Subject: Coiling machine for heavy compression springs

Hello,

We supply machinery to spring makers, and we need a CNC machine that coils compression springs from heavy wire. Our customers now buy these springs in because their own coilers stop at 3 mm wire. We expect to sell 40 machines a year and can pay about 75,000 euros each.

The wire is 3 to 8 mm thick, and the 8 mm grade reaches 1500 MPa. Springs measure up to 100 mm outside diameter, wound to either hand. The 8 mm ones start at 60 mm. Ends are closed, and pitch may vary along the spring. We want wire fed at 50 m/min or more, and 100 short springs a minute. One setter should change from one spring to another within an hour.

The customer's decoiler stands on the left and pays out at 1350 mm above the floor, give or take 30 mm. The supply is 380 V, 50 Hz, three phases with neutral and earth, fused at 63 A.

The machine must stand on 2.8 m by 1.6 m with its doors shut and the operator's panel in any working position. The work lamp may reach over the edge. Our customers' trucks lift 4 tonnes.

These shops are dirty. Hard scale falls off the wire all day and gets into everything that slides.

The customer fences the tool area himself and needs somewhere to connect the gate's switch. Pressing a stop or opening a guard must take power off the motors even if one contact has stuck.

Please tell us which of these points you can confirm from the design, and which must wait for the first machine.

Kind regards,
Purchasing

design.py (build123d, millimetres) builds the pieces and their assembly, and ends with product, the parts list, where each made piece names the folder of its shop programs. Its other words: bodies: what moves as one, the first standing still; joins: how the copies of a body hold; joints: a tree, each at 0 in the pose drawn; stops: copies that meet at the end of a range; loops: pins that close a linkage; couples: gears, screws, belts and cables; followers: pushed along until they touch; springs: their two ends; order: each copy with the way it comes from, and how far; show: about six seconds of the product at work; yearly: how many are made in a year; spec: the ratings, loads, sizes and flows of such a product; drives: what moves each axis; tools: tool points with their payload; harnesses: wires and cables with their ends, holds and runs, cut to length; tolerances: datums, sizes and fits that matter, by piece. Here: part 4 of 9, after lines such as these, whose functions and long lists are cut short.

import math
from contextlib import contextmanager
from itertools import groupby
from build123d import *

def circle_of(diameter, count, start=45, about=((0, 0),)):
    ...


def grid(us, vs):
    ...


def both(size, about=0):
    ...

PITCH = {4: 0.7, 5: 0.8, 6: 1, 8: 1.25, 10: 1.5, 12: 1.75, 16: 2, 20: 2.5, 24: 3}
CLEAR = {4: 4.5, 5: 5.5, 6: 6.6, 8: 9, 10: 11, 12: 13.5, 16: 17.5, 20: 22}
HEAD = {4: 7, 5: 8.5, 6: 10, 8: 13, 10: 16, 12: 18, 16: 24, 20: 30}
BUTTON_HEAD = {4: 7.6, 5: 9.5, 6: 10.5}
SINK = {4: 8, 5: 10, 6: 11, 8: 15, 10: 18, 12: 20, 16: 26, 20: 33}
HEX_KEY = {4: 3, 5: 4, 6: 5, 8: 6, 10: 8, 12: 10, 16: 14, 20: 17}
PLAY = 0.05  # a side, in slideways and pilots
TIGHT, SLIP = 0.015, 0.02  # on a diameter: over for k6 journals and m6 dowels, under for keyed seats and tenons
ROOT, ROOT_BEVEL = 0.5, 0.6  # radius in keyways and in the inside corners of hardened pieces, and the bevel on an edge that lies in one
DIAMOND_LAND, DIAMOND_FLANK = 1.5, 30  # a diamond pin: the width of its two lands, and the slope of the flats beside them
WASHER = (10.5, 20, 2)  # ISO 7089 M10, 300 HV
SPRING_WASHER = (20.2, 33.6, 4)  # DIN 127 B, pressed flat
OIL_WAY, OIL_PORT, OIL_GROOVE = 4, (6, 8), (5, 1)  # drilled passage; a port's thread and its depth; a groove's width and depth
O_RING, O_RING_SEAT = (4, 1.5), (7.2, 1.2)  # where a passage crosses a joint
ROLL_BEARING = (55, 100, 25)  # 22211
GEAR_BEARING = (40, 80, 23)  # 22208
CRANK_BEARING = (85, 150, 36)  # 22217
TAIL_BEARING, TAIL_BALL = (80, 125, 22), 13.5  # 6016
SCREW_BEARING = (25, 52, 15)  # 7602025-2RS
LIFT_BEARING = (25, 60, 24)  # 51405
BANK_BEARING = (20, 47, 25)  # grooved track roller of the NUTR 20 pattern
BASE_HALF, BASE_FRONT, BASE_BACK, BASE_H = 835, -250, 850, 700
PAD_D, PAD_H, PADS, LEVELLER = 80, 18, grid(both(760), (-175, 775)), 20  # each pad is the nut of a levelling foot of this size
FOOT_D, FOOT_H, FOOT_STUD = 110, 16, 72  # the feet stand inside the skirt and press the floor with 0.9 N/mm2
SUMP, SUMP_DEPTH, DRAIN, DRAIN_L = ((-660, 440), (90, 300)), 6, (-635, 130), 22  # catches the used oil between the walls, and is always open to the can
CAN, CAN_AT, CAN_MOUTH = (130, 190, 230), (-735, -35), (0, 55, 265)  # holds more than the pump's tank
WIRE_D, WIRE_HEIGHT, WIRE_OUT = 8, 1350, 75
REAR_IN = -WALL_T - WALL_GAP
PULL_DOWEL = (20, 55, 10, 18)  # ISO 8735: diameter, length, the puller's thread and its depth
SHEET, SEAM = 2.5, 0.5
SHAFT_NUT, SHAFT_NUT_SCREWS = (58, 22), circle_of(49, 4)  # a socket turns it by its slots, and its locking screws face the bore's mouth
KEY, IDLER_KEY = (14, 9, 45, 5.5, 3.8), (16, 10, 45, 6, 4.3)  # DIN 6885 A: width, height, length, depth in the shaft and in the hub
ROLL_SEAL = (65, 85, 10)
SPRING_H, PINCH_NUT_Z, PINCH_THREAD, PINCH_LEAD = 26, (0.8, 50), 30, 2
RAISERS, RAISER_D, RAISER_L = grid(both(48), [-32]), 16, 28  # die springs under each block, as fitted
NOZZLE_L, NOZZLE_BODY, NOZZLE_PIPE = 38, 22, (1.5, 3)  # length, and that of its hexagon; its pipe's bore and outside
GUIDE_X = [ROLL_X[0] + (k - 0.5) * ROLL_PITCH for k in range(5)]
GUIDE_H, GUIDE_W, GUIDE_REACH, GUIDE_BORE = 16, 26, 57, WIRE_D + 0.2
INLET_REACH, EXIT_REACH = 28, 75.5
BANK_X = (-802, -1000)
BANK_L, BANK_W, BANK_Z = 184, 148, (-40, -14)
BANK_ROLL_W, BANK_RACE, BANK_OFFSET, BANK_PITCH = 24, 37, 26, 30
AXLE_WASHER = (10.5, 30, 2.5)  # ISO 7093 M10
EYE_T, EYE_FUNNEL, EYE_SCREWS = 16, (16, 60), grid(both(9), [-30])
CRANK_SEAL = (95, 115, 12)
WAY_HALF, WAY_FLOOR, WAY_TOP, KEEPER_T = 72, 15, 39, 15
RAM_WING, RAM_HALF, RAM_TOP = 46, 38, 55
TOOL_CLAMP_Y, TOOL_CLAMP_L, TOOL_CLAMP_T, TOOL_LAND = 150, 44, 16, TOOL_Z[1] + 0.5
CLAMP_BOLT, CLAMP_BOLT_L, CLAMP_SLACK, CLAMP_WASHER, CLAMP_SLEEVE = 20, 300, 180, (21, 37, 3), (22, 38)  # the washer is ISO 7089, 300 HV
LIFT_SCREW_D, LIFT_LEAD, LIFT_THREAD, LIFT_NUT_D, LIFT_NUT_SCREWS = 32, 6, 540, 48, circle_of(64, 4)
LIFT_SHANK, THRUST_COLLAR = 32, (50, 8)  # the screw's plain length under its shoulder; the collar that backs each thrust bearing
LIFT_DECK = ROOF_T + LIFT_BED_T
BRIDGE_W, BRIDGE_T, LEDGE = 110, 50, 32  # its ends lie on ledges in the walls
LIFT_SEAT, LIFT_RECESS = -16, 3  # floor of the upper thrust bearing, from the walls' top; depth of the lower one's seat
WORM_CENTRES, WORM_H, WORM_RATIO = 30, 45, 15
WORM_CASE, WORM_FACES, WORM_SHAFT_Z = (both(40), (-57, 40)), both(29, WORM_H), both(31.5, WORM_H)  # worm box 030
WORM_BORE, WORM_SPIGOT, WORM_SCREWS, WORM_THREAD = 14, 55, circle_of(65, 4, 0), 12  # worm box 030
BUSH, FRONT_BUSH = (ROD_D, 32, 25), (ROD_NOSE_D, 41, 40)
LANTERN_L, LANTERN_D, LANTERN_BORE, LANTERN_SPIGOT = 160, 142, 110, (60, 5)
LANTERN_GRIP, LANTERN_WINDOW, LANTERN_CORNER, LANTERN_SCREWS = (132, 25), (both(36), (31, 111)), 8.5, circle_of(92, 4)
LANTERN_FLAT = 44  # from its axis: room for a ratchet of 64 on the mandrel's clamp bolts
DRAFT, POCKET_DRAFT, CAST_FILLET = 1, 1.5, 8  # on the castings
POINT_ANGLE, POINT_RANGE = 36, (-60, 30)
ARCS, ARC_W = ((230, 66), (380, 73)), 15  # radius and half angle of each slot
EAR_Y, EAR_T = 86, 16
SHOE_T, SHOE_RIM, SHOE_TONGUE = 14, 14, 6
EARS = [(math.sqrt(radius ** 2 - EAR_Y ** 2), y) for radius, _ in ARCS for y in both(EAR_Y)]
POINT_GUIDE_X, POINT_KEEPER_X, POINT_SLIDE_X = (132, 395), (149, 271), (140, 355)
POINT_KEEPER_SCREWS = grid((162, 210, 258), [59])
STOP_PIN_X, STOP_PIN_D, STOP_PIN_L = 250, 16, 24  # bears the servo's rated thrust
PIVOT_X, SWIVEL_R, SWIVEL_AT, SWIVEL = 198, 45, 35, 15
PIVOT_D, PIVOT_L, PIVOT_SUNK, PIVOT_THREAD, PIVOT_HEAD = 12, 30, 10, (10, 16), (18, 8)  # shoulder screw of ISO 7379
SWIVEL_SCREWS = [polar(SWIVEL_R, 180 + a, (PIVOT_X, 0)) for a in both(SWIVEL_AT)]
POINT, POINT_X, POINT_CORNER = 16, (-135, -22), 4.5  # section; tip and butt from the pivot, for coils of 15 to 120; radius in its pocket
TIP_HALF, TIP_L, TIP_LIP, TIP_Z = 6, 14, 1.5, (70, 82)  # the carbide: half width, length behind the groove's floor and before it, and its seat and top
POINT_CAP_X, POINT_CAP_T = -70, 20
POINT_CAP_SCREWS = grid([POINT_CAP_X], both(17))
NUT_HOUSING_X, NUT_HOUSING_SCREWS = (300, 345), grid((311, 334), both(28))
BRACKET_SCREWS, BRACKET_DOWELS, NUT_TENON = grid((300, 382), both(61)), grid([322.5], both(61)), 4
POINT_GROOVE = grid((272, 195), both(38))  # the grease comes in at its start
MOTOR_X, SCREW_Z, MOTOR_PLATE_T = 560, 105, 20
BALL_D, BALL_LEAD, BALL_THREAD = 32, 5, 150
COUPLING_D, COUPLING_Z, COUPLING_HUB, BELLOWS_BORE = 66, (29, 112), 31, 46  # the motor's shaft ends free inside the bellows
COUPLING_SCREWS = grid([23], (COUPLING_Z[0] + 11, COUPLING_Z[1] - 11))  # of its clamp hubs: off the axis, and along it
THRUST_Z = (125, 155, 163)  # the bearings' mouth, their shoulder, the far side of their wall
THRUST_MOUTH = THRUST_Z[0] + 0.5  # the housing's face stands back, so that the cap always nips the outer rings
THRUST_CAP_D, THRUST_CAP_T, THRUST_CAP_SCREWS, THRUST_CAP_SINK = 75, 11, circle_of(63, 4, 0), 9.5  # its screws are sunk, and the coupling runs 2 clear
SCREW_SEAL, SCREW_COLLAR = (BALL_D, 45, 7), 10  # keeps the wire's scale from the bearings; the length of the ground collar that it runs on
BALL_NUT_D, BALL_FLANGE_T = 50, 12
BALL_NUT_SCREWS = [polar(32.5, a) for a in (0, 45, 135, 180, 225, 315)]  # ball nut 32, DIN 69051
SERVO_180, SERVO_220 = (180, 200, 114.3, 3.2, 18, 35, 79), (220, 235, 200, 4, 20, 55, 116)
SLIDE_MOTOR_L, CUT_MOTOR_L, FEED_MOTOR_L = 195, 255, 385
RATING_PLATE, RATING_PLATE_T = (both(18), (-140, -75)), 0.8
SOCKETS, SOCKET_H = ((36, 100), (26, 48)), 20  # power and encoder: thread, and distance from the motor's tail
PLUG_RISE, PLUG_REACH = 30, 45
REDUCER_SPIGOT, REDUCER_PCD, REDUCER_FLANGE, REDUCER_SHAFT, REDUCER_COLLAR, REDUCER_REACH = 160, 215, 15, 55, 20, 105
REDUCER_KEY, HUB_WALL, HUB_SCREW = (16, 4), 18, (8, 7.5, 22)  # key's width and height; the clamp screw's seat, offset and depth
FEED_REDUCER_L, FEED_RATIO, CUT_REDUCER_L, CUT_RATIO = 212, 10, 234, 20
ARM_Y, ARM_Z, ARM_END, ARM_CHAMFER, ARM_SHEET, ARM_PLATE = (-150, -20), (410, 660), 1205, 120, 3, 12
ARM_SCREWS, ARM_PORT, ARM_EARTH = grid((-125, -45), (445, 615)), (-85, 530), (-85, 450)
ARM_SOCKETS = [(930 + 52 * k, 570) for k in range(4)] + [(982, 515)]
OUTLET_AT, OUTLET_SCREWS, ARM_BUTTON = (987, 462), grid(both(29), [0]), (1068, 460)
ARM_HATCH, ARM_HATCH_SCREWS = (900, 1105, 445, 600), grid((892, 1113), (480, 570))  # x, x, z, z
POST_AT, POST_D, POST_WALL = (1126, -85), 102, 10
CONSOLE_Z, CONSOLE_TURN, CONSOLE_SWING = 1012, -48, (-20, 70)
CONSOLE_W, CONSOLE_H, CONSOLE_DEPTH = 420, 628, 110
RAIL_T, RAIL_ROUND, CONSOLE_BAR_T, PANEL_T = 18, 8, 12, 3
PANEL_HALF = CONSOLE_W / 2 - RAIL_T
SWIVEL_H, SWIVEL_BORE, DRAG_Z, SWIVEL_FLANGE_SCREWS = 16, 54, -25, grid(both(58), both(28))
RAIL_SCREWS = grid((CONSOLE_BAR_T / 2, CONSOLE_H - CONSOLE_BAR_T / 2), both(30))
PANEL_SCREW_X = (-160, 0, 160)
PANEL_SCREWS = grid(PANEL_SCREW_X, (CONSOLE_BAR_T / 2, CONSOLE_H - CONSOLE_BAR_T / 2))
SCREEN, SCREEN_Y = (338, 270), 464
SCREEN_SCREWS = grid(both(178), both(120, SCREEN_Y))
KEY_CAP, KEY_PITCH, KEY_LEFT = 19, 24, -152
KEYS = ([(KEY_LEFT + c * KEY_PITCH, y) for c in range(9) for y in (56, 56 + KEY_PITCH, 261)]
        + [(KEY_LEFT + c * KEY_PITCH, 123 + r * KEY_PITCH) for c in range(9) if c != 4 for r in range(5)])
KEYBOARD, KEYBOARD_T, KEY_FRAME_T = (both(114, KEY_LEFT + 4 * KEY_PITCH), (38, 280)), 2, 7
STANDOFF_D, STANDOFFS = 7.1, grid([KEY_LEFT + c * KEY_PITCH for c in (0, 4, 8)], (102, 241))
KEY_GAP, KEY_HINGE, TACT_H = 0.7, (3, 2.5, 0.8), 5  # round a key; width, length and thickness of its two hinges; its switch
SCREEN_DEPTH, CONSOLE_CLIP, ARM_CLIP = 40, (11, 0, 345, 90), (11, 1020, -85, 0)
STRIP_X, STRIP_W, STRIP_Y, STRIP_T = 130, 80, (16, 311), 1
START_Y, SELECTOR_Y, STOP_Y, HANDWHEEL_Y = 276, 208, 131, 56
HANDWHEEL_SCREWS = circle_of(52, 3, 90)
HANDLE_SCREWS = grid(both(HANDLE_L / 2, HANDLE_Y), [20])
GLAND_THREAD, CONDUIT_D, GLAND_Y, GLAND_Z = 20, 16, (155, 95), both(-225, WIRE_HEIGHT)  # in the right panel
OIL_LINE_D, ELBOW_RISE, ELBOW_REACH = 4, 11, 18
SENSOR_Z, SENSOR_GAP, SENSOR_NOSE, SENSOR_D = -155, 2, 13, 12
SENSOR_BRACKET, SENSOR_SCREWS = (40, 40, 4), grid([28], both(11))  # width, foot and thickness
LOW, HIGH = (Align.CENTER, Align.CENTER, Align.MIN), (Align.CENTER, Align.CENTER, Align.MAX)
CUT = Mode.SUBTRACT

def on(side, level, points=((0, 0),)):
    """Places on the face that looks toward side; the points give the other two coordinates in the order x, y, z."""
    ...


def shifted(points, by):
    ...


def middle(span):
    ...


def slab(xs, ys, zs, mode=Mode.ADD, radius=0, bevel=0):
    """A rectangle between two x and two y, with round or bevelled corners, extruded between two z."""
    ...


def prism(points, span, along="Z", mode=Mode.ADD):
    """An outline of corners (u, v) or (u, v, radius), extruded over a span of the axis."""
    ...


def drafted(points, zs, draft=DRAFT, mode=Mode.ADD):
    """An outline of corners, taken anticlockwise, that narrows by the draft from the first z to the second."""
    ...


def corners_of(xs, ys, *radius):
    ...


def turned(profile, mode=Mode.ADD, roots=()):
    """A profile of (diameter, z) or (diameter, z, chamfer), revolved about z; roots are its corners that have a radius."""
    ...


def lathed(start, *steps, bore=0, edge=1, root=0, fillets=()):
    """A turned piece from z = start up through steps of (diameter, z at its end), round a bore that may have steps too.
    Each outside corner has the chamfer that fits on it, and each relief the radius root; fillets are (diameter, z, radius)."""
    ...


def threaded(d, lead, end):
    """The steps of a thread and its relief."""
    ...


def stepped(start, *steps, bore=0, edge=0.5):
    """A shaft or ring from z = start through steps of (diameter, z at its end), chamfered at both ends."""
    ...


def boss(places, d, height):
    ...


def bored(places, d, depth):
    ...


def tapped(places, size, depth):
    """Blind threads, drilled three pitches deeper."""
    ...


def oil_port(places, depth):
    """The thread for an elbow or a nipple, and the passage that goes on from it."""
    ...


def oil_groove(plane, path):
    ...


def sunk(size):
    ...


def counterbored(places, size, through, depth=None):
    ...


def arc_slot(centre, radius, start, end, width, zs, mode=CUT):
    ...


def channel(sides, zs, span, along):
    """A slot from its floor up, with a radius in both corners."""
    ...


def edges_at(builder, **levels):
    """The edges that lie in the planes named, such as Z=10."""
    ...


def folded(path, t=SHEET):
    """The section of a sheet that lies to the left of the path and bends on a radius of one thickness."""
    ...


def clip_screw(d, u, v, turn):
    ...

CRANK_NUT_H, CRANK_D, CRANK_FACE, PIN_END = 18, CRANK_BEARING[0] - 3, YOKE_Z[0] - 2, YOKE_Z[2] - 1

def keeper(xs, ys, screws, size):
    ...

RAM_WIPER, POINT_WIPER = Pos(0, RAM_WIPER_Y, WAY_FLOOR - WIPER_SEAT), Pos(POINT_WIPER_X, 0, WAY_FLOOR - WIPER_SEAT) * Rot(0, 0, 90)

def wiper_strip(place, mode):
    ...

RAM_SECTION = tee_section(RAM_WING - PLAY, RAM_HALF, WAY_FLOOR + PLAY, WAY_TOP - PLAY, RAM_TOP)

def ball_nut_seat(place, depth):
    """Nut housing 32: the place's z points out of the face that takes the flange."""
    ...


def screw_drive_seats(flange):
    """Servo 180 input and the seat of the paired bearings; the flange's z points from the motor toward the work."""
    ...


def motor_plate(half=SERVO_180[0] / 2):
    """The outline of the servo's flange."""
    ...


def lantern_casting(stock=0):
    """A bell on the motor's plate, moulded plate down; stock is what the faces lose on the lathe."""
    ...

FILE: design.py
def make_pitch_lantern():
    """Its screws go in from inside the bell; the window gives a key a straight way to both of the coupling's screws"""
    with BuildPart() as lantern:
        add(lantern_casting())
        turned(corners_of((LANTERN_GRIP[0], LANTERN_D), (LANTERN_L - LANTERN_GRIP[1], LANTERN_L)), CUT)
        lathed(THRUST_Z[1], (LANTERN_SPIGOT[0] - SLIP, LANTERN_L + LANTERN_SPIGOT[1]))
        bored(on("-Z", 0), LANTERN_BORE, THRUST_MOUTH)
        prism(corners_of(*LANTERN_WINDOW, LANTERN_CORNER), (0, LANTERN_D / 2), "X", CUT)
        slab((LANTERN_FLAT, LANTERN_D), both(LANTERN_D / 2), (LANTERN_WINDOW[1][0], LANTERN_L), CUT)
        bored(on("+Z", LANTERN_L, LANTERN_SCREWS), CLEAR[10], LANTERN_L - THRUST_Z[0])
        screw_drive_seats(Location())
    return lantern.part


def make_thrust_cap():
    with BuildPart() as cap:
        lathed(-THRUST_CAP_T, (THRUST_CAP_D, 0), bore=SCREW_BEARING[1] - 7, edge=0.5)
        bored(on("+Z", 0, THRUST_CAP_SCREWS), CLEAR[5], THRUST_CAP_T)
        bored(on("-Z", -THRUST_CAP_T, THRUST_CAP_SCREWS), THRUST_CAP_SINK, sunk(5))
    return cap.part


SENSOR_H, SENSOR_RIM = SENSOR_Z - REAR_IN, 16


def make_sensor_bracket():
    width, foot, t = SENSOR_BRACKET
    with BuildPart() as bracket:
        prism(folded([(0, SENSOR_H + SENSOR_RIM), (0, 0), (foot, 0)], t), both(width / 2), "Y")
        bored(on("+Z", t, SENSOR_SCREWS), CLEAR[5], t)
        bored(on("-X", 0, [(0, SENSOR_H)]), SENSOR_D, t)  # M12 x 1
    return bracket.part


# ---------------------------------------------------------------- coiling slides
POINT_FLANGE = Location(Plane((MOTOR_X, 0, SCREW_Z), x_dir=(0, 1, 0), z_dir=(-1, 0, 0)))
POINT_Z = both(POINT / 2, WIRE_OUT)

def make_point_guide():
    (nose, end), inlet = POINT_GUIDE_X, POINT_GROOVE[0]
    ears = [corner for x, _ in EARS[::2] for corner in ((x - 17, WAY_HALF, 6.5), (x - 17, EAR_Y + 15, 12), (x + 17, EAR_Y + 15, 12), (x + 17, WAY_HALF, 6.5))]
    with BuildPart() as guide:
        for more, top in (([], WAY_TOP), (ears, EAR_T)):
            half = [(nose, RAM_WING + 4), (POINT_KEEPER_X[0], WAY_HALF), *more, (end, WAY_HALF)]
            prism([(x, -y, *radius) for x, y, *radius in half] + half[::-1], (0, top))
        slab(POINT_GUIDE_X, both(RAM_WING), (WAY_FLOOR, WAY_TOP), CUT)
        bored(on("+Z", EAR_T, EARS), CLEAR[12], EAR_T)
        tapped(on("+Z", WAY_TOP, [(x, side * y) for x, y in POINT_KEEPER_SCREWS for side in both(1)]), 8, 16)
        counterbored(on("-Z", 0, BRACKET_SCREWS), 10, WAY_TOP)
        bored(on("+Z", WAY_TOP, BRACKET_DOWELS), 10, WAY_TOP)  # H7, reamed on into the motor bracket with both screwed together
        bored(on("+Z", WAY_FLOOR, [(STOP_PIN_X, 0)]), STOP_PIN_D, WAY_FLOOR)
        oil_groove(Plane.XY.offset(WAY_FLOOR), POINT_GROOVE)
        wiper_strip(POINT_WIPER, CUT)
        bored(on("+Z", WAY_FLOOR, [inlet]), OIL_WAY - 1, WAY_FLOOR / 2)
        oil_port(on("-Y", -WAY_HALF, [(inlet[0], WAY_FLOOR / 2)]), WAY_HALF + inlet[1] + 2)
    return guide.part


def swing_shoe(k):
    """Behind the wall: its tongue runs in an arc slot, and two of the guide's screws draw it tight"""
    radius, ears = ARCS[k][0], EARS[2 * k:2 * k + 2]
    with BuildPart() as shoe:
        slab((ears[0][0] - SHOE_RIM, radius + SHOE_RIM), both(EAR_Y + SHOE_RIM), (-SHOE_T, 0), radius=8)
        arc_slot((0, 0), radius, *both(math.degrees((EAR_Y - 2 * SHOE_RIM) / radius)), ARC_W - 4 * PLAY, (0, SHOE_TONGUE), Mode.ADD)
        bored(on("+Z", 0, ears), 12, SHOE_T)
    return shoe.part


def make_inner_shoe():
    return swing_shoe(0)


def make_outer_shoe():
    return swing_shoe(1)


def make_point_keeper():
    return keeper(POINT_KEEPER_X, (RAM_HALF + 0.5, WAY_HALF), POINT_KEEPER_SCREWS, 8)


def make_point_slide():
    with BuildPart() as slide:
        prism(RAM_SECTION, POINT_SLIDE_X, "X")
        slab(POINT_SLIDE_X, both(RAM_WING), (0, RAM_TOP), Mode.INTERSECT, bevel=7)
        slab((STOP_PIN_X - POINT_RANGE[1] - STOP_PIN_D / 2, STOP_PIN_X - POINT_RANGE[0] + STOP_PIN_D / 2), both(STOP_PIN_D / 2 + 1), (0, STOP_PIN_L + 1),
             CUT, radius=STOP_PIN_D / 2 + 0.5)  # ends the travel
        fillet(edges_at(slide, Z=STOP_PIN_L + 1), ROOT)
        channel((NUT_HOUSING_X[0] - SLIP, NUT_HOUSING_X[1]), (RAM_TOP - NUT_TENON, RAM_TOP), both(RAM_WING), "Y")  # takes the nut housing's thrust
        bored(on("+Z", RAM_TOP, [(PIVOT_X, 0)]), PIVOT_D, PIVOT_SUNK)  # H7; the pivot's shoulder takes the coiling force
        tapped(on("+Z", RAM_TOP - PIVOT_SUNK, [(PIVOT_X, 0)]), PIVOT_THREAD[0], PIVOT_THREAD[1] + 3)
        tapped(on("+Z", RAM_TOP, SWIVEL_SCREWS), 10, 18)
        counterbored(on("-Z", WAY_FLOOR, NUT_HOUSING_SCREWS), 8, RAM_TOP)
    return slide.part


def make_nut_housing():
    foot = RAM_TOP - NUT_TENON
    with BuildPart() as housing:
        half = [(RAM_HALF - 5, foot), (42, RAM_TOP + 5), (42, SCREW_Z + 23), (30, SCREW_Z + 35)]
        prism(half + [(-y, z) for y, z in half[::-1]], NUT_HOUSING_X, "X")
        chamfer(edges_at(housing, X=NUT_HOUSING_X[0]) + edges_at(housing, X=NUT_HOUSING_X[1]), ROOT_BEVEL)
        ball_nut_seat(POINT_FLANGE * on("-Z", MOTOR_X - NUT_HOUSING_X[1])[0], NUT_HOUSING_X[1] - NUT_HOUSING_X[0])
        tapped(on("-Z", foot, NUT_HOUSING_SCREWS), 8, 15)
    return housing.part


BRACKET_TOE, BEARING_WALL, PLATE_BACK = POINT_KEEPER_X[1] + 1, MOTOR_X - THRUST_Z[2] - 1, MOTOR_X - MOTOR_PLATE_T - 1
BOX_HALF, BOX_H, BRACKET_HEEL = 82, 80, BEARING_WALL + 3
BRACKET_CHEEK = [(BEARING_WALL, RAM_WING + 4, CAST_FILLET), (BRACKET_TOE, RAM_WING + 4, 3), (BRACKET_TOE, WAY_HALF, 3), (BEARING_WALL + 12, WAY_HALF, 5), (BEARING_WALL + 12, BOX_HALF, 3)]


def bracket_casting(stock=0):
    """Parted level with the cheeks' soles; stock is what the motor's face loses on the mill."""
    half, face = SERVO_180[0] / 2 + 1, MOTOR_X + 3 + stock

    def plan(*side):
        return [(x, -y, *radius) for x, y, *radius in side] + list(side[::-1])

    plate = [(PLATE_BACK, BOX_HALF, 5), (PLATE_BACK, half, 3), (face, half)]
    with BuildPart() as casting:
        drafted(plan(*BRACKET_CHEEK, *plate), (WAY_TOP, SCREW_Z + half))
        drafted(plan((BEARING_WALL, WAY_HALF, 3), *BRACKET_CHEEK[3:], *plate), (WAY_TOP, SCREW_Z - half))
        (floor, rim), (low, high) = both(BOX_H, SCREW_Z), both(half - 1, SCREW_Z)
        prism([(BRACKET_TOE - 1, floor), (PLATE_BACK + 1, floor, 5), (PLATE_BACK + 2, low), (face + 1, low), (face + 1, high), (PLATE_BACK + 4, high), (PLATE_BACK + 3, rim, 5),
               (BEARING_WALL + 16, rim), (BEARING_WALL + 15, SCREW_Z + 42, CAST_FILLET), (BRACKET_TOE - 1, SCREW_Z - 15)], both(half + 1), "Y", Mode.INTERSECT)
        prism(shifted(motor_plate(half + 0.5), (0, SCREW_Z)), (0, face + 1), "X", Mode.INTERSECT)
        drafted(corners_of((MOTOR_X - THRUST_Z[0], PLATE_BACK + 2), both(63), CAST_FILLET + 2), (high + 1, SCREW_Z - 64), POCKET_DRAFT, CUT)
        fillet(casting.faces().filter_by(Plane.XY).filter_by_position(Axis.Z, SCREW_Z - 65, SCREW_Z - 63).edges(), 5)
    return casting.part


def make_motor_bracket():
    """Two sloping cheeks, the bearing wall, an open box round the coupling and the motor's plate."""
    with BuildPart() as bracket:
        add(bracket_casting())
        split(bisect_by=Plane.YZ.offset(MOTOR_X), keep=Keep.BOTTOM)
        slab((0, BRACKET_HEEL), both(BOX_HALF), (0, WAY_TOP), CUT)
        bored([POINT_FLANGE * on("+Z", THRUST_MOUTH)[0]], THRUST_CAP_D + 2, THRUST_CAP_T)  # spot face for the thrust cap
        screw_drive_seats(POINT_FLANGE)
        tapped(on("-Z", WAY_TOP, BRACKET_SCREWS), 10, 20)
        bored(on("-Z", WAY_TOP, BRACKET_DOWELS), 10, 15)  # H7
    return bracket.part


def make_point_holder():
    """Swivels about the origin to aim the point at the coil's centre."""
    land = TOOL_LAND
    with BuildPart() as holder:
        half = [(-92, 20), (-64, 44), (6, 44), (24, 26)]
        prism([(x, -y) for x, y in half] + half[::-1], (RAM_TOP, land))
        slab(POINT_X, both(POINT / 2), (POINT_Z[0], land), CUT, radius=POINT_CORNER)
        bored(on("+Z", land), PIVOT_D, land - RAM_TOP)  # H7
        bored(on("+Z", land), SINK[12], land - (RAM_TOP - PIVOT_SUNK + PIVOT_L) + 2 * PLAY)
        for at in both(SWIVEL_AT, 180):
            arc_slot((0, 0), SWIVEL_R, at - SWIVEL, at + SWIVEL, CLEAR[10], (RAM_TOP, land))
        tapped(on("+Z", land, POINT_CAP_SCREWS), 8, 16)
    return holder.part


def make_point_cap():
    with BuildPart() as cap:
        slab(both(17, POINT_CAP_X), both(28), (0, POINT_CAP_T), bevel=6)
        counterbored(on("+Z", POINT_CAP_T, POINT_CAP_SCREWS), 8, POINT_CAP_T)
        bored(on("+Z", POINT_CAP_T, [(POINT_CAP_X, 0)]), 10, POINT_CAP_T)
    return cap.part


def make_coiling_point():
    """The shank, with a seat for its carbide tip"""
    (tip, butt), half, bevel = POINT_X, POINT / 2 - PLAY / 2, POINT_CORNER + 0.5
    side = [(tip + 2, TIP_HALF), (tip + TIP_L, TIP_HALF), (tip + 2 * TIP_L, half), (butt - bevel, half), (butt, half - bevel)]
    with BuildPart() as point:
        prism([(x, -y) for x, y in side] + side[::-1], POINT_Z)
        slab((tip, tip + TIP_L), both(POINT), (TIP_Z[0], POINT_Z[1]), CUT)
    return point.part


TIP_SIDE = shifted([(-TIP_LIP, TIP_HALF - 2.5), (TIP_LIP, TIP_HALF), (TIP_L, TIP_HALF)], (POINT_X[0], 0))
TIP_RELIEF = shifted([(-2, 1), (4, 8), (-2, 8)], (POINT_X[0], WIRE_OUT))


def make_point_tip():
    """The wire runs in its groove. The front lip is ground away, so that a closed turn passes it, and both flanks lead the wire's end in"""
    with BuildPart() as tip:
        prism([(x, -y) for x, y in TIP_SIDE] + TIP_SIDE[::-1], TIP_Z)
        bored(on("+Y", POINT / 2, [(POINT_X[0] - GUIDE_BORE / 2, WIRE_OUT)]), GUIDE_BORE, POINT)
        prism(TIP_RELIEF, both(POINT), "Y", CUT)
    return tip.part


# ---------------------------------------------------------------- console
ARM_PATH = [(BASE_HALF, ARM_Z[0]), (ARM_END - ARM_CHAMFER, ARM_Z[0]), (ARM_END, ARM_Z[0] + ARM_CHAMFER), (ARM_END, ARM_Z[1] - ARM_PLATE)]
ARM_INSIDE = (ARM_Y[0] + ARM_SHEET, ARM_Y[1] - ARM_SHEET)
POST_TOP = CONSOLE_Z - SWIVEL_H
CONSOLE_FACE = CONSOLE_DEPTH / 2
DEVICES = grid([STRIP_X], (START_Y, SELECTOR_Y, STOP_Y))


def arm_cheek():
    prism([*ARM_PATH, (BASE_HALF, ARM_Z[1] - ARM_PLATE)], (-ARM_SHEET, 0))


def make_arm_front():
    with BuildPart() as cheek:
        arm_cheek()
        bored(on("+Z", 0, ARM_SOCKETS), 16.2, ARM_SHEET)
        bored(on("+Z", 0, [ARM_BUTTON]), 22.3, ARM_SHEET)
        slab(both(23, OUTLET_AT[0]), both(14, OUTLET_AT[1]), (-ARM_SHEET, 0), CUT)
        bored(on("+Z", 0, shifted(OUTLET_SCREWS, OUTLET_AT)), 4, ARM_SHEET)
    return cheek.part


def make_arm_back():
    with BuildPart() as cheek:
        arm_cheek()
        slab(ARM_HATCH[:2], ARM_HATCH[2:], (-ARM_SHEET, 0), CUT, radius=15)
        bored(on("+Z", 0, ARM_HATCH_SCREWS), 4, ARM_SHEET)
    return cheek.part


def make_arm_cover():
    with BuildPart() as cover:
        x0, x1, z0, z1 = ARM_HATCH
        slab((x0 - 16, x1 + 16), (z0 - 6, z1 + 6), (-SHEET, 0), radius=20)
        bored(on("+Z", 0, ARM_HATCH_SCREWS), CLEAR[4], SHEET)
    return cover.part


def make_arm_wrap():
    with BuildPart() as wrap:
        prism(folded(ARM_PATH, ARM_SHEET), ARM_INSIDE, "Y")
    return wrap.part


def make_arm_root():
    with BuildPart() as root:
        slab(ARM_INSIDE, (ARM_Z[0] + ARM_SHEET, ARM_Z[1] - ARM_PLATE), (0, ARM_PLATE))
        bored(on("+Z", ARM_PLATE, ARM_SCREWS), 10, ARM_PLATE)
        bored(on("+Z", ARM_PLATE, [ARM_PORT]), 70, ARM_PLATE)
        bored(on("+Z", ARM_PLATE, [ARM_EARTH]), 6, ARM_PLATE)
    return root.part


def make_arm_top():
    with BuildPart() as top:
        slab((BASE_HALF, ARM_END), ARM_Y, (-ARM_PLATE, 0))
        bored(on("+Z", 0, [POST_AT]), 70, ARM_PLATE)
        tapped(on("-Z", -ARM_PLATE, [clip_screw(*ARM_CLIP[:3], ARM_CLIP[3] + 180)]), 5, 8.5)
    return top.part


def make_console_post():
    with BuildPart() as post:
        lathed(ARM_Z[1] - POST_TOP, (POST_D, 0), bore=POST_D - 2 * POST_WALL, edge=0.5)
        bored(on("+Y", POST_D / 2, [(0, DRAG_Z)]), 8, 2 * POST_WALL)  # drag screw
    return post.part


DRAG_FLOOR, DRAG_GROOVE, SWING_PIN = POST_D / 2 - POST_WALL - 5, 9, (6, 8)  # the groove's radius and width; a stop pin's size and depth
SWING_LAP = math.degrees(math.atan(4 / DRAG_FLOOR) + math.atan(SWING_PIN[0] / 2 / DRAG_FLOOR))
SWING_PINS = [Rot(0, 0, -CONSOLE_TURN - end) * on("+Y", DRAG_FLOOR, [(0, DRAG_Z)])[0] for end in (CONSOLE_SWING[0] - SWING_LAP, CONSOLE_SWING[1] + SWING_LAP)]


def make_swivel_flange():
    """The drag screw runs in the groove of its spigot, between two pins that limit the swing."""
    spigot = POST_D - 2 * POST_WALL - 0.5
    with BuildPart() as flange:
        turned([(SWIVEL_BORE, -60, 2), (spigot - 3, -60), (spigot, -57), (spigot, 0), (146, 0), (172, SWIVEL_H - 3), (172, SWIVEL_H, 0.5), (SWIVEL_BORE, SWIVEL_H, 1)])
        turned(corners_of((2 * DRAG_FLOOR, POST_D), both(DRAG_GROOVE / 2, DRAG_Z)), CUT)
        bored(SWING_PINS, SWING_PIN[0], DRAG_FLOOR)
        bored(on("+Z", SWIVEL_H, SWIVEL_FLANGE_SCREWS), 6, SWIVEL_H)
    return flange.part


def console_rail():
    prism([(0, -CONSOLE_FACE), (RAIL_T, -CONSOLE_FACE, RAIL_ROUND), (RAIL_T, CONSOLE_FACE, RAIL_ROUND), (0, CONSOLE_FACE)], (0, CONSOLE_H), "Y")
    counterbored(on("+X", RAIL_T, RAIL_SCREWS), 5, RAIL_T)


def make_console_rail():
    with BuildPart() as rail:
        console_rail()
    return rail.part


def make_handle_rail():
    with BuildPart() as rail:
        console_rail()
        bored(on("+X", RAIL_T, HANDLE_SCREWS), CLEAR[5], RAIL_T)
    return rail.part


def console_bar():
    deep = CONSOLE_FACE - PANEL_T
    slab(both(PANEL_HALF), both(CONSOLE_BAR_T / 2), both(deep))
    ends = [(0, z) for _, z in RAIL_SCREWS[:2]]
    tapped(on("+X", PANEL_HALF, ends) + on("-X", -PANEL_HALF, ends), 5, 14)
    tapped(on("+Z", deep, grid(PANEL_SCREW_X, [0])) + on("-Z", -deep, grid(PANEL_SCREW_X, [0])), 4, 9)


def make_console_top():
    with BuildPart() as bar:
        console_bar()
    return bar.part


def make_console_bottom():
    with BuildPart() as bar:
        console_bar()
        bored(on("+Y", CONSOLE_BAR_T / 2), 64, CONSOLE_BAR_T)
        bored(on("+Y", CONSOLE_BAR_T / 2, SWIVEL_FLANGE_SCREWS), CLEAR[6], CONSOLE_BAR_T)
    return bar.part


def console_panel():
    slab(both(PANEL_HALF - 0.2), (0, CONSOLE_H), (-PANEL_T, 0))
    bored(on("+Z", 0, PANEL_SCREWS), CLEAR[4], PANEL_T)


def device_holes(top, depth):
    bored(on("+Z", top, DEVICES), 22.3, depth)  # 22 hole
    bored(on("+Z", top, [(STRIP_X, HANDWHEEL_Y)]), 41, depth)
    bored(on("+Z", top, shifted(HANDWHEEL_SCREWS, (STRIP_X, HANDWHEEL_Y))), CLEAR[4], depth)


def make_console_front():
    with BuildPart() as panel:
        console_panel()
        slab(both(SCREEN[0] / 2 + 0.5), both(SCREEN[1] / 2 + 0.5, SCREEN_Y), (-PANEL_T, 0), CUT)
        with Locations(*KEYS):
            Box(KEY_CAP + 1, KEY_CAP + 1, PANEL_T, align=HIGH, mode=CUT)
        bored(on("+Z", 0, SCREEN_SCREWS), CLEAR[4], PANEL_T)
        bored(on("+Z", 0, STANDOFFS), STANDOFF_D, PANEL_T)
        device_holes(0, PANEL_T)
    return panel.part


def make_console_back():
    with BuildPart() as panel:
        console_panel()
    return panel.part


def make_button_plate():
    with BuildPart() as plate:
        slab(both(STRIP_W / 2, STRIP_X), STRIP_Y, (0, STRIP_T), radius=4)
        device_holes(STRIP_T, STRIP_T)
    return plate.part


def make_key_frame():
    """Lies between the front panel and the keyboard; each key hangs in its window on two thin hinges, over its switch."""
    wide, long, thick = KEY_HINGE
    with BuildPart() as frame:
        slab(*KEYBOARD, (-KEY_FRAME_T, 0), radius=4)
        with Locations(*shifted(KEYS, (0, (long - KEY_GAP) / 2))):
            Box(KEY_CAP + 2 * KEY_GAP, KEY_CAP + KEY_GAP + long, KEY_FRAME_T, align=HIGH, mode=CUT)
        with Locations(*shifted(KEYS, (0, (KEY_CAP + long) / 2))), GridLocations(KEY_CAP / 2, 0, 2, 1):
            Box(wide, long, thick, align=HIGH)
        underside = TACT_H + 0.2 - KEY_FRAME_T
        with Locations(*on("+Z", underside, KEYS)):
            Box(KEY_CAP, KEY_CAP, PANEL_T + 3 - underside, align=LOW)
        slab(both(KEY_CAP / 2, middle(KEYBOARD[0])), (STANDOFFS[0][1] + 10, STANDOFFS[1][1] - 8), (-KEY_FRAME_T, 0), CUT, radius=3)  # for the leads of the board's sockets
        bored(on("+Z", 0, STANDOFFS), STANDOFF_D + 0.4, KEY_FRAME_T)
    return frame.part


def make_keyboard():
    with BuildPart() as board:
        slab(*KEYBOARD, (0, KEYBOARD_T), radius=4)
        bored(on("+Z", KEYBOARD_T, STANDOFFS), 4.3, KEYBOARD_T)
    return board.part


# ---------------------------------------------------------------- standard parts
def hex_socket(top, across, depth):
    prism(circle_of(across / math.cos(math.radians(30)), 6, 0), (top - depth, top), mode=CUT)


def shank(size, length):
    return [(0, -length), (size - 1.2, -length), (size, 0.6 - length), (size, 0)]


def make_cap_screw(size, length):
    with BuildPart() as screw:
        turned([*shank(size, length), (HEAD[size], 0), (HEAD[size], 0.9 * size), (HEAD[size] - 0.2 * size, size), (0, size)])
        hex_socket(size, HEX_KEY[size], 0.55 * size)
    return screw.part


def make_button_screw(size, length):
    with BuildPart() as screw:
        turned([*shank(size, length), (BUTTON_HEAD[size], 0), (BUTTON_HEAD[size], 0.1 * size), (1.4 * size, 0.38 * size), (0.8 * size, 0.55 * size), (0, 0.55 * size)])
        hex_socket(0.55 * size, 0.6 * size, 0.35 * size)
    return screw.part


def make_hex_bolt(size, length):
    with BuildPart() as bolt:
        turned([*shank(size, length), (0, 0)])
        prism(circle_of(HEAD[size] / math.cos(math.radians(30)), 6, 0), (0, 0.66 * size))
    return bolt.part


def make_set_screw(size, length):
    with BuildPart() as screw:
        turned([*shank(size, length), (0, 0)])
        hex_socket(0, size / 2, size / 2)
    return screw.part


def make_shoulder_screw():
    (size, length), (head_d, head_h) = PIVOT_THREAD, PIVOT_HEAD
    with BuildPart() as screw:
        lathed(-length, *threaded(size, PITCH[size], 0), (PIVOT_D - 0.03, PIVOT_L), (head_d, PIVOT_L + head_h), edge=0.5)  # f9
        hex_socket(PIVOT_L + head_h, 6, 5)
    return screw.part


def ring(bore, outside, zs):
    with BuildPart() as part:
        turned([(bore, zs[0]), (outside, zs[0]), (outside, zs[1]), (bore, zs[1])])
    return part.part


def make_axle_washer():
    bore, outside, thickness = AXLE_WASHER
    return ring(bore, outside, (0, thickness))


def make_dowel(d, length):
    with BuildPart() as pin:
        stepped(0, (d + TIGHT, length), edge=1)
    return pin.part


def make_diamond_pin(d, length, shank):
    """Its head bears on two lands along y, and leaves the hole free along x"""
    slope = math.tan(math.radians(DIAMOND_FLANK))
    half = [(DIAMOND_LAND / 2, -d / 2), ((DIAMOND_LAND + d * slope) / 2, 0), (DIAMOND_LAND / 2, d / 2)]
    with BuildPart() as pin:
        stepped(0, (d + TIGHT, shank), (d - SLIP, length), edge=1)
        for side in both(1):
            prism([(side * x, side * y) for x, y in (*half, (d, d / 2), (d, -d / 2))], (shank, length), mode=CUT)
    return pin.part


def make_pull_dowel():
    d, length, size, depth = PULL_DOWEL
    with BuildPart() as pin:
        stepped(0, (d + TIGHT, length), edge=1)
        tapped(on("-Z", 0), size, depth)
    return pin.part


def make_washer():
    bore, outside, thickness = WASHER
    return ring(bore, outside, (0, thickness))


def make_clamp_washer():
    return ring(*CLAMP_WASHER[:2], (0, CLAMP_WASHER[2]))


def make_spring_washer():
    bore, outside, thickness = SPRING_WASHER
    with BuildPart() as washer:
        turned([(bore, 0), (outside, 0), (outside, thickness), (bore, thickness)])
        with Locations(Location((outside / 2, 0, thickness / 2), (30, 0, 0))):
            Box(outside / 2, 0.8, 4 * thickness, mode=CUT)
    return washer.part


def hex_nut(size, across, height):
    with BuildPart() as nut:
        prism(circle_of(across / math.cos(math.radians(30)), 6, 0), (0, height))
        bored(on("+Z", height), size, height)
    return nut.part


def make_gib_nut():
    return hex_nut(6, 10, 3)


def make_straightener_nut():
    return hex_nut(8, 13, 4)


def make_levelling_nut():
    return hex_nut(LEVELLER, 30, 10)


def make_sensor_nut():
    return hex_nut(SENSOR_D, 17, 4)


def make_socket_nut():
    return hex_nut(16, 19, 3)


def make_gland_nut():
    return hex_nut(GLAND_THREAD, 26, 6)


def make_earth_stud():
    """Self-clinching, with its head flush in the sheet's far face."""
    with BuildPart() as stud:
        turned([(0, 0), (6, 0), (6, 12, 0.6), (0, 12)])
    return stud.part


def make_earth_nut():
    with BuildPart() as nut:
        add(hex_nut(6, 10, 6))
        turned([(6, 0), (14.2, 0), (14.2, 1.1), (6, 2.6)])
    return nut.part


def make_levelling_foot():
    with BuildPart() as foot:
        turned([(0, 0), (FOOT_D, 0), (FOOT_D, FOOT_H / 2), (2 * LEVELLER, FOOT_H), (LEVELLER, FOOT_H), (LEVELLER, FOOT_STUD, 1), (0, FOOT_STUD)])
        prism(circle_of(15, 6), (FOOT_STUD, FOOT_STUD + 12))
    return foot.part


def make_drain_fitting():
    with BuildPart() as fitting:
        stepped(-12, (12, 0), (16, DRAIN_L), bore=8)
        prism(circle_of(19.6, 6), (0, 6))
        bored(on("+Z", 6), 8, 6)
    return fitting.part


def make_waste_oil_can():
    (w, length, h), mouth = CAN, [CAN_MOUTH[:2]]
    with BuildPart() as can:
        slab(both(w / 2), both(length / 2), (0, h), radius=20)
        boss(on("+Z", h, mouth), 46, 15)
        boss(on("+Z", h, mouth), 16, CAN_MOUTH[2] - h)
        slab(both(w / 2 - 1.5), both(length / 2 - 1.5), (1.5, h - 1.5), CUT, radius=18.5)
        bored(on("+Z", h + 12, mouth), 40, 15)
        bored(on("+Z", CAN_MOUTH[2], mouth), 8, CAN_MOUTH[2] - h)
        bored(on("+Z", h + 15, shifted(mouth, (14, 0))), 3, 5)  # vent
    return can.part


def make_raiser_spring():
    """38 long when free."""
    inside, outside, coils = RAISER_D / 2 + 0.4, RAISER_D - 0.6, int(RAISER_L / (0.22 * RAISER_D))
    with BuildPart() as spring:
        turned(corners_of((inside, outside), (0, RAISER_L)))
        with BuildSketch(Plane.XZ), Locations(*[(outside / 2, RAISER_L * k / coils) for k in range(1, coils)]):
            Rectangle(0.3 * (outside - inside), 0.35 * RAISER_L / coils)
        revolve(axis=Axis.Z, mode=CUT)
    return spring.part


def make_o_ring():
    with BuildPart() as seal:
        Torus(sum(O_RING) / 2, O_RING[1] / 2)
    return seal.part


def make_grease_nipple():
    with BuildPart() as nipple:
        turned([*shank(OIL_PORT[0], 5.5), (6, 3), (5, 4.5), (5, 6), (6.5, 7), (6.5, 8), (3.2, 10.5), (0, 10.5)])
        prism(circle_of(8, 6), (0, 3))
        bored(on("-Z", -5.5), 2.5, 12)
    return nipple.part


def make_oil_elbow():
    """The tube leaves along +x."""
    axis = [(0, ELBOW_RISE)]
    with BuildPart() as elbow:
        stepped(-5, (OIL_PORT[0], 0), (9.5, ELBOW_RISE + 5))
        prism(circle_of(11.5, 6, 0), (0, 4))
        boss(on("+X", 0, axis), 8, ELBOW_REACH)
        bored(on("-Z", -5), OIL_WAY - 1, ELBOW_RISE + 7)
        bored(on("+X", ELBOW_REACH, axis), 2.5, ELBOW_REACH)
    return elbow.part


def make_oil_nozzle():
    with BuildPart() as nozzle:
        stepped(-5, (OIL_PORT[0], 0), (NOZZLE_PIPE[1], NOZZLE_L))
        prism(circle_of(11.5, 6, 0), (0, NOZZLE_BODY))
        bored(on("+Z", NOZZLE_L), NOZZLE_PIPE[0], NOZZLE_L + 5)
    return nozzle.part


def make_sensor():
    """Its face lies at z = 0 and looks to +z."""
    with BuildPart() as sensor:
        stepped(-60, (SENSOR_D, -50), (10.6, -42), (SENSOR_D, -5), (10.6, 0))
        bored(on("-Z", -60), 9.6, 6)
        boss(on("-Z", -54, circle_of(5, 4)), 1, 5.5)  # M12 male
    return sensor.part


def parallel_key(width, height, length):
    with BuildPart() as key:
        with BuildSketch(Plane.YZ):
            SlotOverall(length, width, rotation=90)
        extrude(amount=height)
        chamfer(edges_at(key, X=height), ROOT_BEVEL)
    return key.part


def make_shaft_key():
    return parallel_key(*KEY[:3])


def make_idler_key():
    return parallel_key(*IDLER_KEY[:3])


def lock_nut(thread, outside, height, axial_screws=()):
    with BuildPart() as nut:
        stepped(0, (outside - 6, 1), (outside, height), bore=thread)
        with PolarLocations(outside / 2, 4):
            Box(5, 6, height, align=LOW, mode=CUT)
        for at in axial_screws:
            prism(circle_of(HEX_KEY[4] / math.cos(math.radians(30)), 6, 0, [at]), (height - 3, height), mode=CUT)
    return nut.part


def make_shaft_lock_nut():
    return lock_nut(GEAR_BEARING[0], *SHAFT_NUT, SHAFT_NUT_SCREWS)


def make_crank_lock_nut():
    return lock_nut(CRANK_BEARING[0], 110, CRANK_NUT_H)


def make_screw_lock_nut():
    return lock_nut(SCREW_BEARING[0], 38, 12)


def roller_ring(bearing, inner):
    """A ring of a spherical roller bearing; the rollers and their cage count with the inner one."""
    bore, outside, width = bearing
    race = outside / 2 - 0.1 * (outside - bore)
    with BuildPart() as part:
        if inner:
            stepped(0, (bore + 0.35 * (outside - bore), 1.5), (outside, width - 1.5), (bore + 0.35 * (outside - bore), width), bore=bore)
        else:
            stepped(0, (outside, width), bore=bore)
        with Locations((0, 0, width / 2)):
            Sphere(race - 0.1 * inner, mode=Mode.INTERSECT if inner else CUT)
    return part.part


def ball_ring(bearing, inner):
    bore, outside, width = bearing
    split = bore + 0.32 * (outside - bore)
    return ring(bore, split, (0, width)) if inner else ring(split + 0.2, outside, (0, width))


def make_roll_bearing_inner():
    return roller_ring(ROLL_BEARING, True)


def make_roll_bearing_outer():
    return roller_ring(ROLL_BEARING, False)


def make_gear_bearing_inner():
    return roller_ring(GEAR_BEARING, True)


def make_gear_bearing_outer():
    return roller_ring(GEAR_BEARING, False)


def make_crank_bearing_inner():
    return roller_ring(CRANK_BEARING, True)


def make_crank_bearing_outer():
    return roller_ring(CRANK_BEARING, False)


def make_tail_bearing_inner():
    with BuildPart() as part:  # with its row of balls
        add(ball_ring(TAIL_BEARING, True))
        with Locations((0, 0, TAIL_BEARING[2] / 2)):
            Torus(middle(TAIL_BEARING[:2]) / 2, TAIL_BALL / 2)
    return part.part


def make_tail_bearing_outer():
    with BuildPart() as part:  # it floats in its bore, and the balls in its groove keep it in place
        add(ball_ring(TAIL_BEARING, False))
        with Locations((0, 0, TAIL_BEARING[2] / 2)):
            Torus(middle(TAIL_BEARING[:2]) / 2, TAIL_BALL / 2 + 0.1, mode=CUT)
    return part.part


def make_screw_bearing_inner():
    return ball_ring(SCREW_BEARING, True)


def make_screw_bearing_outer():
    return ball_ring(SCREW_BEARING, False)


def make_straightener_roll_inner():
    return ring(BANK_BEARING[0], BANK_RACE - 0.2, both(BANK_BEARING[2] / 2))  # with its rollers and side washers


def make_straightener_roll_outer():
    with BuildPart() as roll:
        stepped(-BANK_ROLL_W / 2, (BANK_BEARING[1], BANK_ROLL_W / 2), bore=BANK_RACE, edge=1)
        Torus(BANK_OFFSET + (GUIDE_BORE - WIRE_D) / 2, GUIDE_BORE / 2, mode=CUT)
    return roll.part


def make_lift_bearing_inner():
    with BuildPart() as washer:  # the shaft washer with the balls
        stepped(7.05, (LIFT_BEARING[1] - 4, 17), (LIFT_BEARING[1] - 1, LIFT_BEARING[2]), bore=LIFT_BEARING[0])
    return washer.part


def make_lift_bearing_outer():
    return ring(LIFT_BEARING[0] + 2, LIFT_BEARING[1], (0, 7))


def lip_seal(seal):
    shaft, outside, width = seal[0] - 0.3, seal[1] + 0.2, seal[2]  # the lip presses on the shaft, the rubber jacket in the bore
    with BuildPart() as part:
        turned([(shaft + 4, 0), (outside, 0), (outside, width), (outside - 4, width), (outside - 4, 2), (shaft + 7, 2), (shaft + 4, width - 2), (shaft, width - 2), (shaft, width - 3)])
    return part.part


def make_roll_seal():
    return lip_seal(ROLL_SEAL)


def make_screw_seal():
    return lip_seal(SCREW_SEAL)


def make_crank_seal():
    return lip_seal(CRANK_SEAL)


def make_pinch_springs():
    return ring(25.4, 50, (0, SPRING_H))  # four nested pairs of discs A 50, 28.4 high when free: 17.8 kN on the block, 13 kN on the wire

def make_rod_bush(size=BUSH):
    bore, outside, length = size
    with BuildPart() as bush:
        lathed(0, (outside + 0.04, length), bore=bore, edge=0.5)  # r6 outside
    return bush.part


WIRE_L = GUIDE_X[-1] + EXIT_REACH - BANK_X[1] + BANK_L / 2 + EYE_T


def make_wire():
    with BuildPart() as wire:  # threaded up to the exit guide
        boss(on("-X", 0), WIRE_D, WIRE_L)
    return wire.part


# ---------------------------------------------------------------- motors, gearboxes and screws
def servo_case(flange, length):
    square, pcd, spigot, spigot_h, flange_t, shaft, _ = flange
    half, land = square / 2, pcd / 2 * math.sqrt(0.5) - 13
    with BuildPart() as case:
        slab(both(half), both(half), (-flange_t, 0), bevel=11)
        for wide, narrow in ((half - 2, land - 18), (half - 9, land)):  # ribbed stator, open at the corners for the screws
            slab(both(wide), both(narrow), (20 - length, 0), bevel=3)
            slab(both(narrow), both(wide), (20 - length, 0), bevel=3)
        stepped(-length, (square - 60, 20 - length), (square - 12, 0), (spigot, spigot_h), edge=1)
        slab((half - 2, half - 2 + RATING_PLATE_T), *RATING_PLATE)
        for thread, from_tail in SOCKETS:
            boss(on("+Y", half - 2, [(0, from_tail - length)]), thread + 8, 6)
            boss(on("+Y", half, [(0, from_tail - length)]), thread, SOCKET_H)
        bored(on("+Z", 0, circle_of(pcd, 4)), CLEAR[12], flange_t)
        bored(on("+Z", spigot_h), shaft + 0.2, 0.75 * length)
    return case.part


def servo_shaft(flange, length):
    with BuildPart() as shaft:  # plain, for a clamp hub
        stepped(-0.7 * length, (flange[5], flange[6]), edge=1)
    return shaft.part


def make_feed_motor_case():
    return servo_case(SERVO_220, FEED_MOTOR_L)


def make_feed_motor_shaft():
    return servo_shaft(SERVO_220, FEED_MOTOR_L)


def make_cutter_motor_case():
    return servo_case(SERVO_180, CUT_MOTOR_L)


def make_cutter_motor_shaft():
    return servo_shaft(SERVO_180, CUT_MOTOR_L)


def make_slide_motor_case():
    return servo_case(SERVO_180, SLIDE_MOTOR_L)


def make_slide_motor_shaft():
    return servo_shaft(SERVO_180, SLIDE_MOTOR_L)


def elbow_plug(thread):
    """Screwed onto a socket whose top is z = 0; the cable leaves along +x."""
    with BuildPart() as plug:
        stepped(-14, (thread + 9, 8), (thread, PLUG_RISE + thread / 2), edge=2)
        boss(on("+X", 0, [(0, PLUG_RISE)]), thread - 6, PLUG_REACH)
        boss(on("-X", PLUG_REACH, [(0, PLUG_RISE)]), thread, 18)
        bored(on("-Z", -14), thread, 14)
    return plug.part


def make_power_plug():
    return elbow_plug(SOCKETS[0][0])


def make_encoder_plug():
    return elbow_plug(SOCKETS[1][0])


def make_straight_plug():
    d = SOCKETS[1][0]
    with BuildPart() as plug:
        stepped(-14, (d + 9, 8), (d, PLUG_RISE), edge=2)
        bored(on("-Z", -14), d, 14)
    return plug.part


def hub_screw(flange, length, x=HUB_SCREW[0]):
    return on("+X", x, [(flange[5] / 2 + HUB_SCREW[1], HUB_SCREW[2] - length)])


def reducer_case(flange, length):
    square, pcd, spigot, _, _, shaft, reach = flange
    with BuildPart() as case:
        slab(both(90), both(90), (-REDUCER_FLANGE, 0), bevel=9)
        slab(both(square / 2), both(square / 2), (-length, 36 - length), bevel=9)
        stepped(1 - length, (176, -1), (REDUCER_SPIGOT, REDUCER_COLLAR - 0.2))
        bored(on("+Z", REDUCER_COLLAR), 110, 2)
        bored(on("+Z", 0, circle_of(REDUCER_PCD, 4)), 13, REDUCER_FLANGE)
        bored(on("-Z", -length), spigot, 7)
        bored(on("-Z", -length), shaft + 2 * HUB_WALL + 4, reach + 4)
        bored(hub_screw(flange, length, square / 2), SINK[8], square / 2)
        bored(on("-Z", -length, circle_of(pcd, 4)), 12, 24)
        bored(on("+Z", REDUCER_COLLAR), REDUCER_SHAFT + 10.2, length)
    return case.part


def reducer_shaft(flange, length):
    with BuildPart() as shaft:
        stepped(flange[6] + 4 - length, (REDUCER_SHAFT + 10, REDUCER_COLLAR), (REDUCER_SHAFT - SLIP, REDUCER_REACH), edge=1.5)
        slab((20, REDUCER_SHAFT / 2 + REDUCER_KEY[1]), both(REDUCER_KEY[0] / 2), (32, 95), bevel=ROOT_BEVEL)  # key 16 x 10
        bored(on("+Z", REDUCER_REACH), 20, 40)
    return shaft.part


def reducer_hub(flange, length):
    with BuildPart() as hub:
        d = flange[5] + 2 * HUB_WALL
        stepped(8 - length, (d, flange[6] + 3.9 - length))
        bored(on("-Z", -length), flange[5], flange[6] + 1)
        slab(both(1), (0, d), (-length, flange[6] - length), CUT)
        counterbored(hub_screw(flange, length, d / 2), 8, d / 2, d / 2 - HUB_SCREW[0])
        bored(hub_screw(flange, length, 0), 8, d / 2)
    return hub.part


def make_feed_gearbox_case():
    return reducer_case(SERVO_220, FEED_REDUCER_L)


def make_feed_gearbox_shaft():
    return reducer_shaft(SERVO_220, FEED_REDUCER_L)


def make_feed_gearbox_hub():
    return reducer_hub(SERVO_220, FEED_REDUCER_L)


def make_cutter_gearbox_case():
    return reducer_case(SERVO_180, CUT_REDUCER_L)


def make_cutter_gearbox_shaft():
    return reducer_shaft(SERVO_180, CUT_REDUCER_L)


def make_cutter_gearbox_hub():
    return reducer_hub(SERVO_180, CUT_REDUCER_L)


def make_bellows_coupling():
    start, end = COUPLING_Z
    bellows = (start + COUPLING_HUB, end - COUPLING_HUB)
    folds = [(COUPLING_D - (14 if k % 2 else 2), bellows[0] + k * (bellows[1] - bellows[0]) / 7) for k in range(1, 8)]
    with BuildPart() as coupling:
        stepped(start, (COUPLING_D, bellows[0]), *folds, (COUPLING_D, end), bore=20, edge=1)
        bored(on("-Z", start), SERVO_180[5], COUPLING_HUB)
        bored(on("-Z", bellows[0]), BELLOWS_BORE, bellows[1] - bellows[0])
        bored(on("+X", COUPLING_D / 2, COUPLING_SCREWS), HEX_KEY[8], COUPLING_D / 2 - 14)
    return coupling.part


def make_ball_screw():
    with BuildPart() as screw:  # screw end 25
        stepped(SERVO_180[6] + 3, (20, COUPLING_Z[1]), (SCREW_BEARING[0], THRUST_Z[1]), (BALL_D, THRUST_Z[1] + SCREW_COLLAR),
                (BALL_D - 4, THRUST_Z[1] + SCREW_COLLAR + 2), (BALL_D, THRUST_Z[1] + SCREW_COLLAR + 2 + BALL_THREAD), edge=1)
    return screw.part


def make_ball_nut():
    with BuildPart() as nut:
        stepped(-BALL_FLANGE_T, (80, 0), (BALL_NUT_D - SLIP, 40), bore=BALL_D + 0.4)
        slab(both(41), both(31), (-BALL_FLANGE_T, 40), Mode.INTERSECT)
        bored(on("+Z", 0, BALL_NUT_SCREWS), CLEAR[8], BALL_FLANGE_T)
        with Locations(*on("-Y", -31, [(0, -BALL_FLANGE_T / 2)])):
            add(make_grease_nipple())
    return nut.part


LIFT_SHOULDER, LIFT_LOCK = LIFT_RECESS - BRIDGE_T - LIFT_BEARING[2] - THRUST_COLLAR[1], LIFT_SEAT + LIFT_BEARING[2] + THRUST_COLLAR[1]


def make_lift_screw():
    with BuildPart() as screw:
        stepped(LIFT_SHOULDER - LIFT_SHANK - LIFT_THREAD, (LIFT_SCREW_D, LIFT_SHOULDER), (LIFT_BEARING[0] + TIGHT, LIFT_LOCK - 2), (LIFT_BEARING[0], LIFT_LOCK + 14),
                (WORM_BORE, LIFT_DECK + WORM_SHAFT_Z[1]), edge=1)
        slab((4, 9), both(2.5), both(22.5, LIFT_DECK + WORM_H))  # key 5 x 5
    return screw.part


def make_lift_nut():
    with BuildPart() as nut:
        stepped(-14, (80, 0), (LIFT_NUT_D - PLAY, 60), bore=LIFT_SCREW_D + 0.2)
        bored(on("+Z", 0, LIFT_NUT_SCREWS), CLEAR[8], 14)
    return nut.part


WORM_AXIS = [(-WORM_CENTRES, WORM_H)]
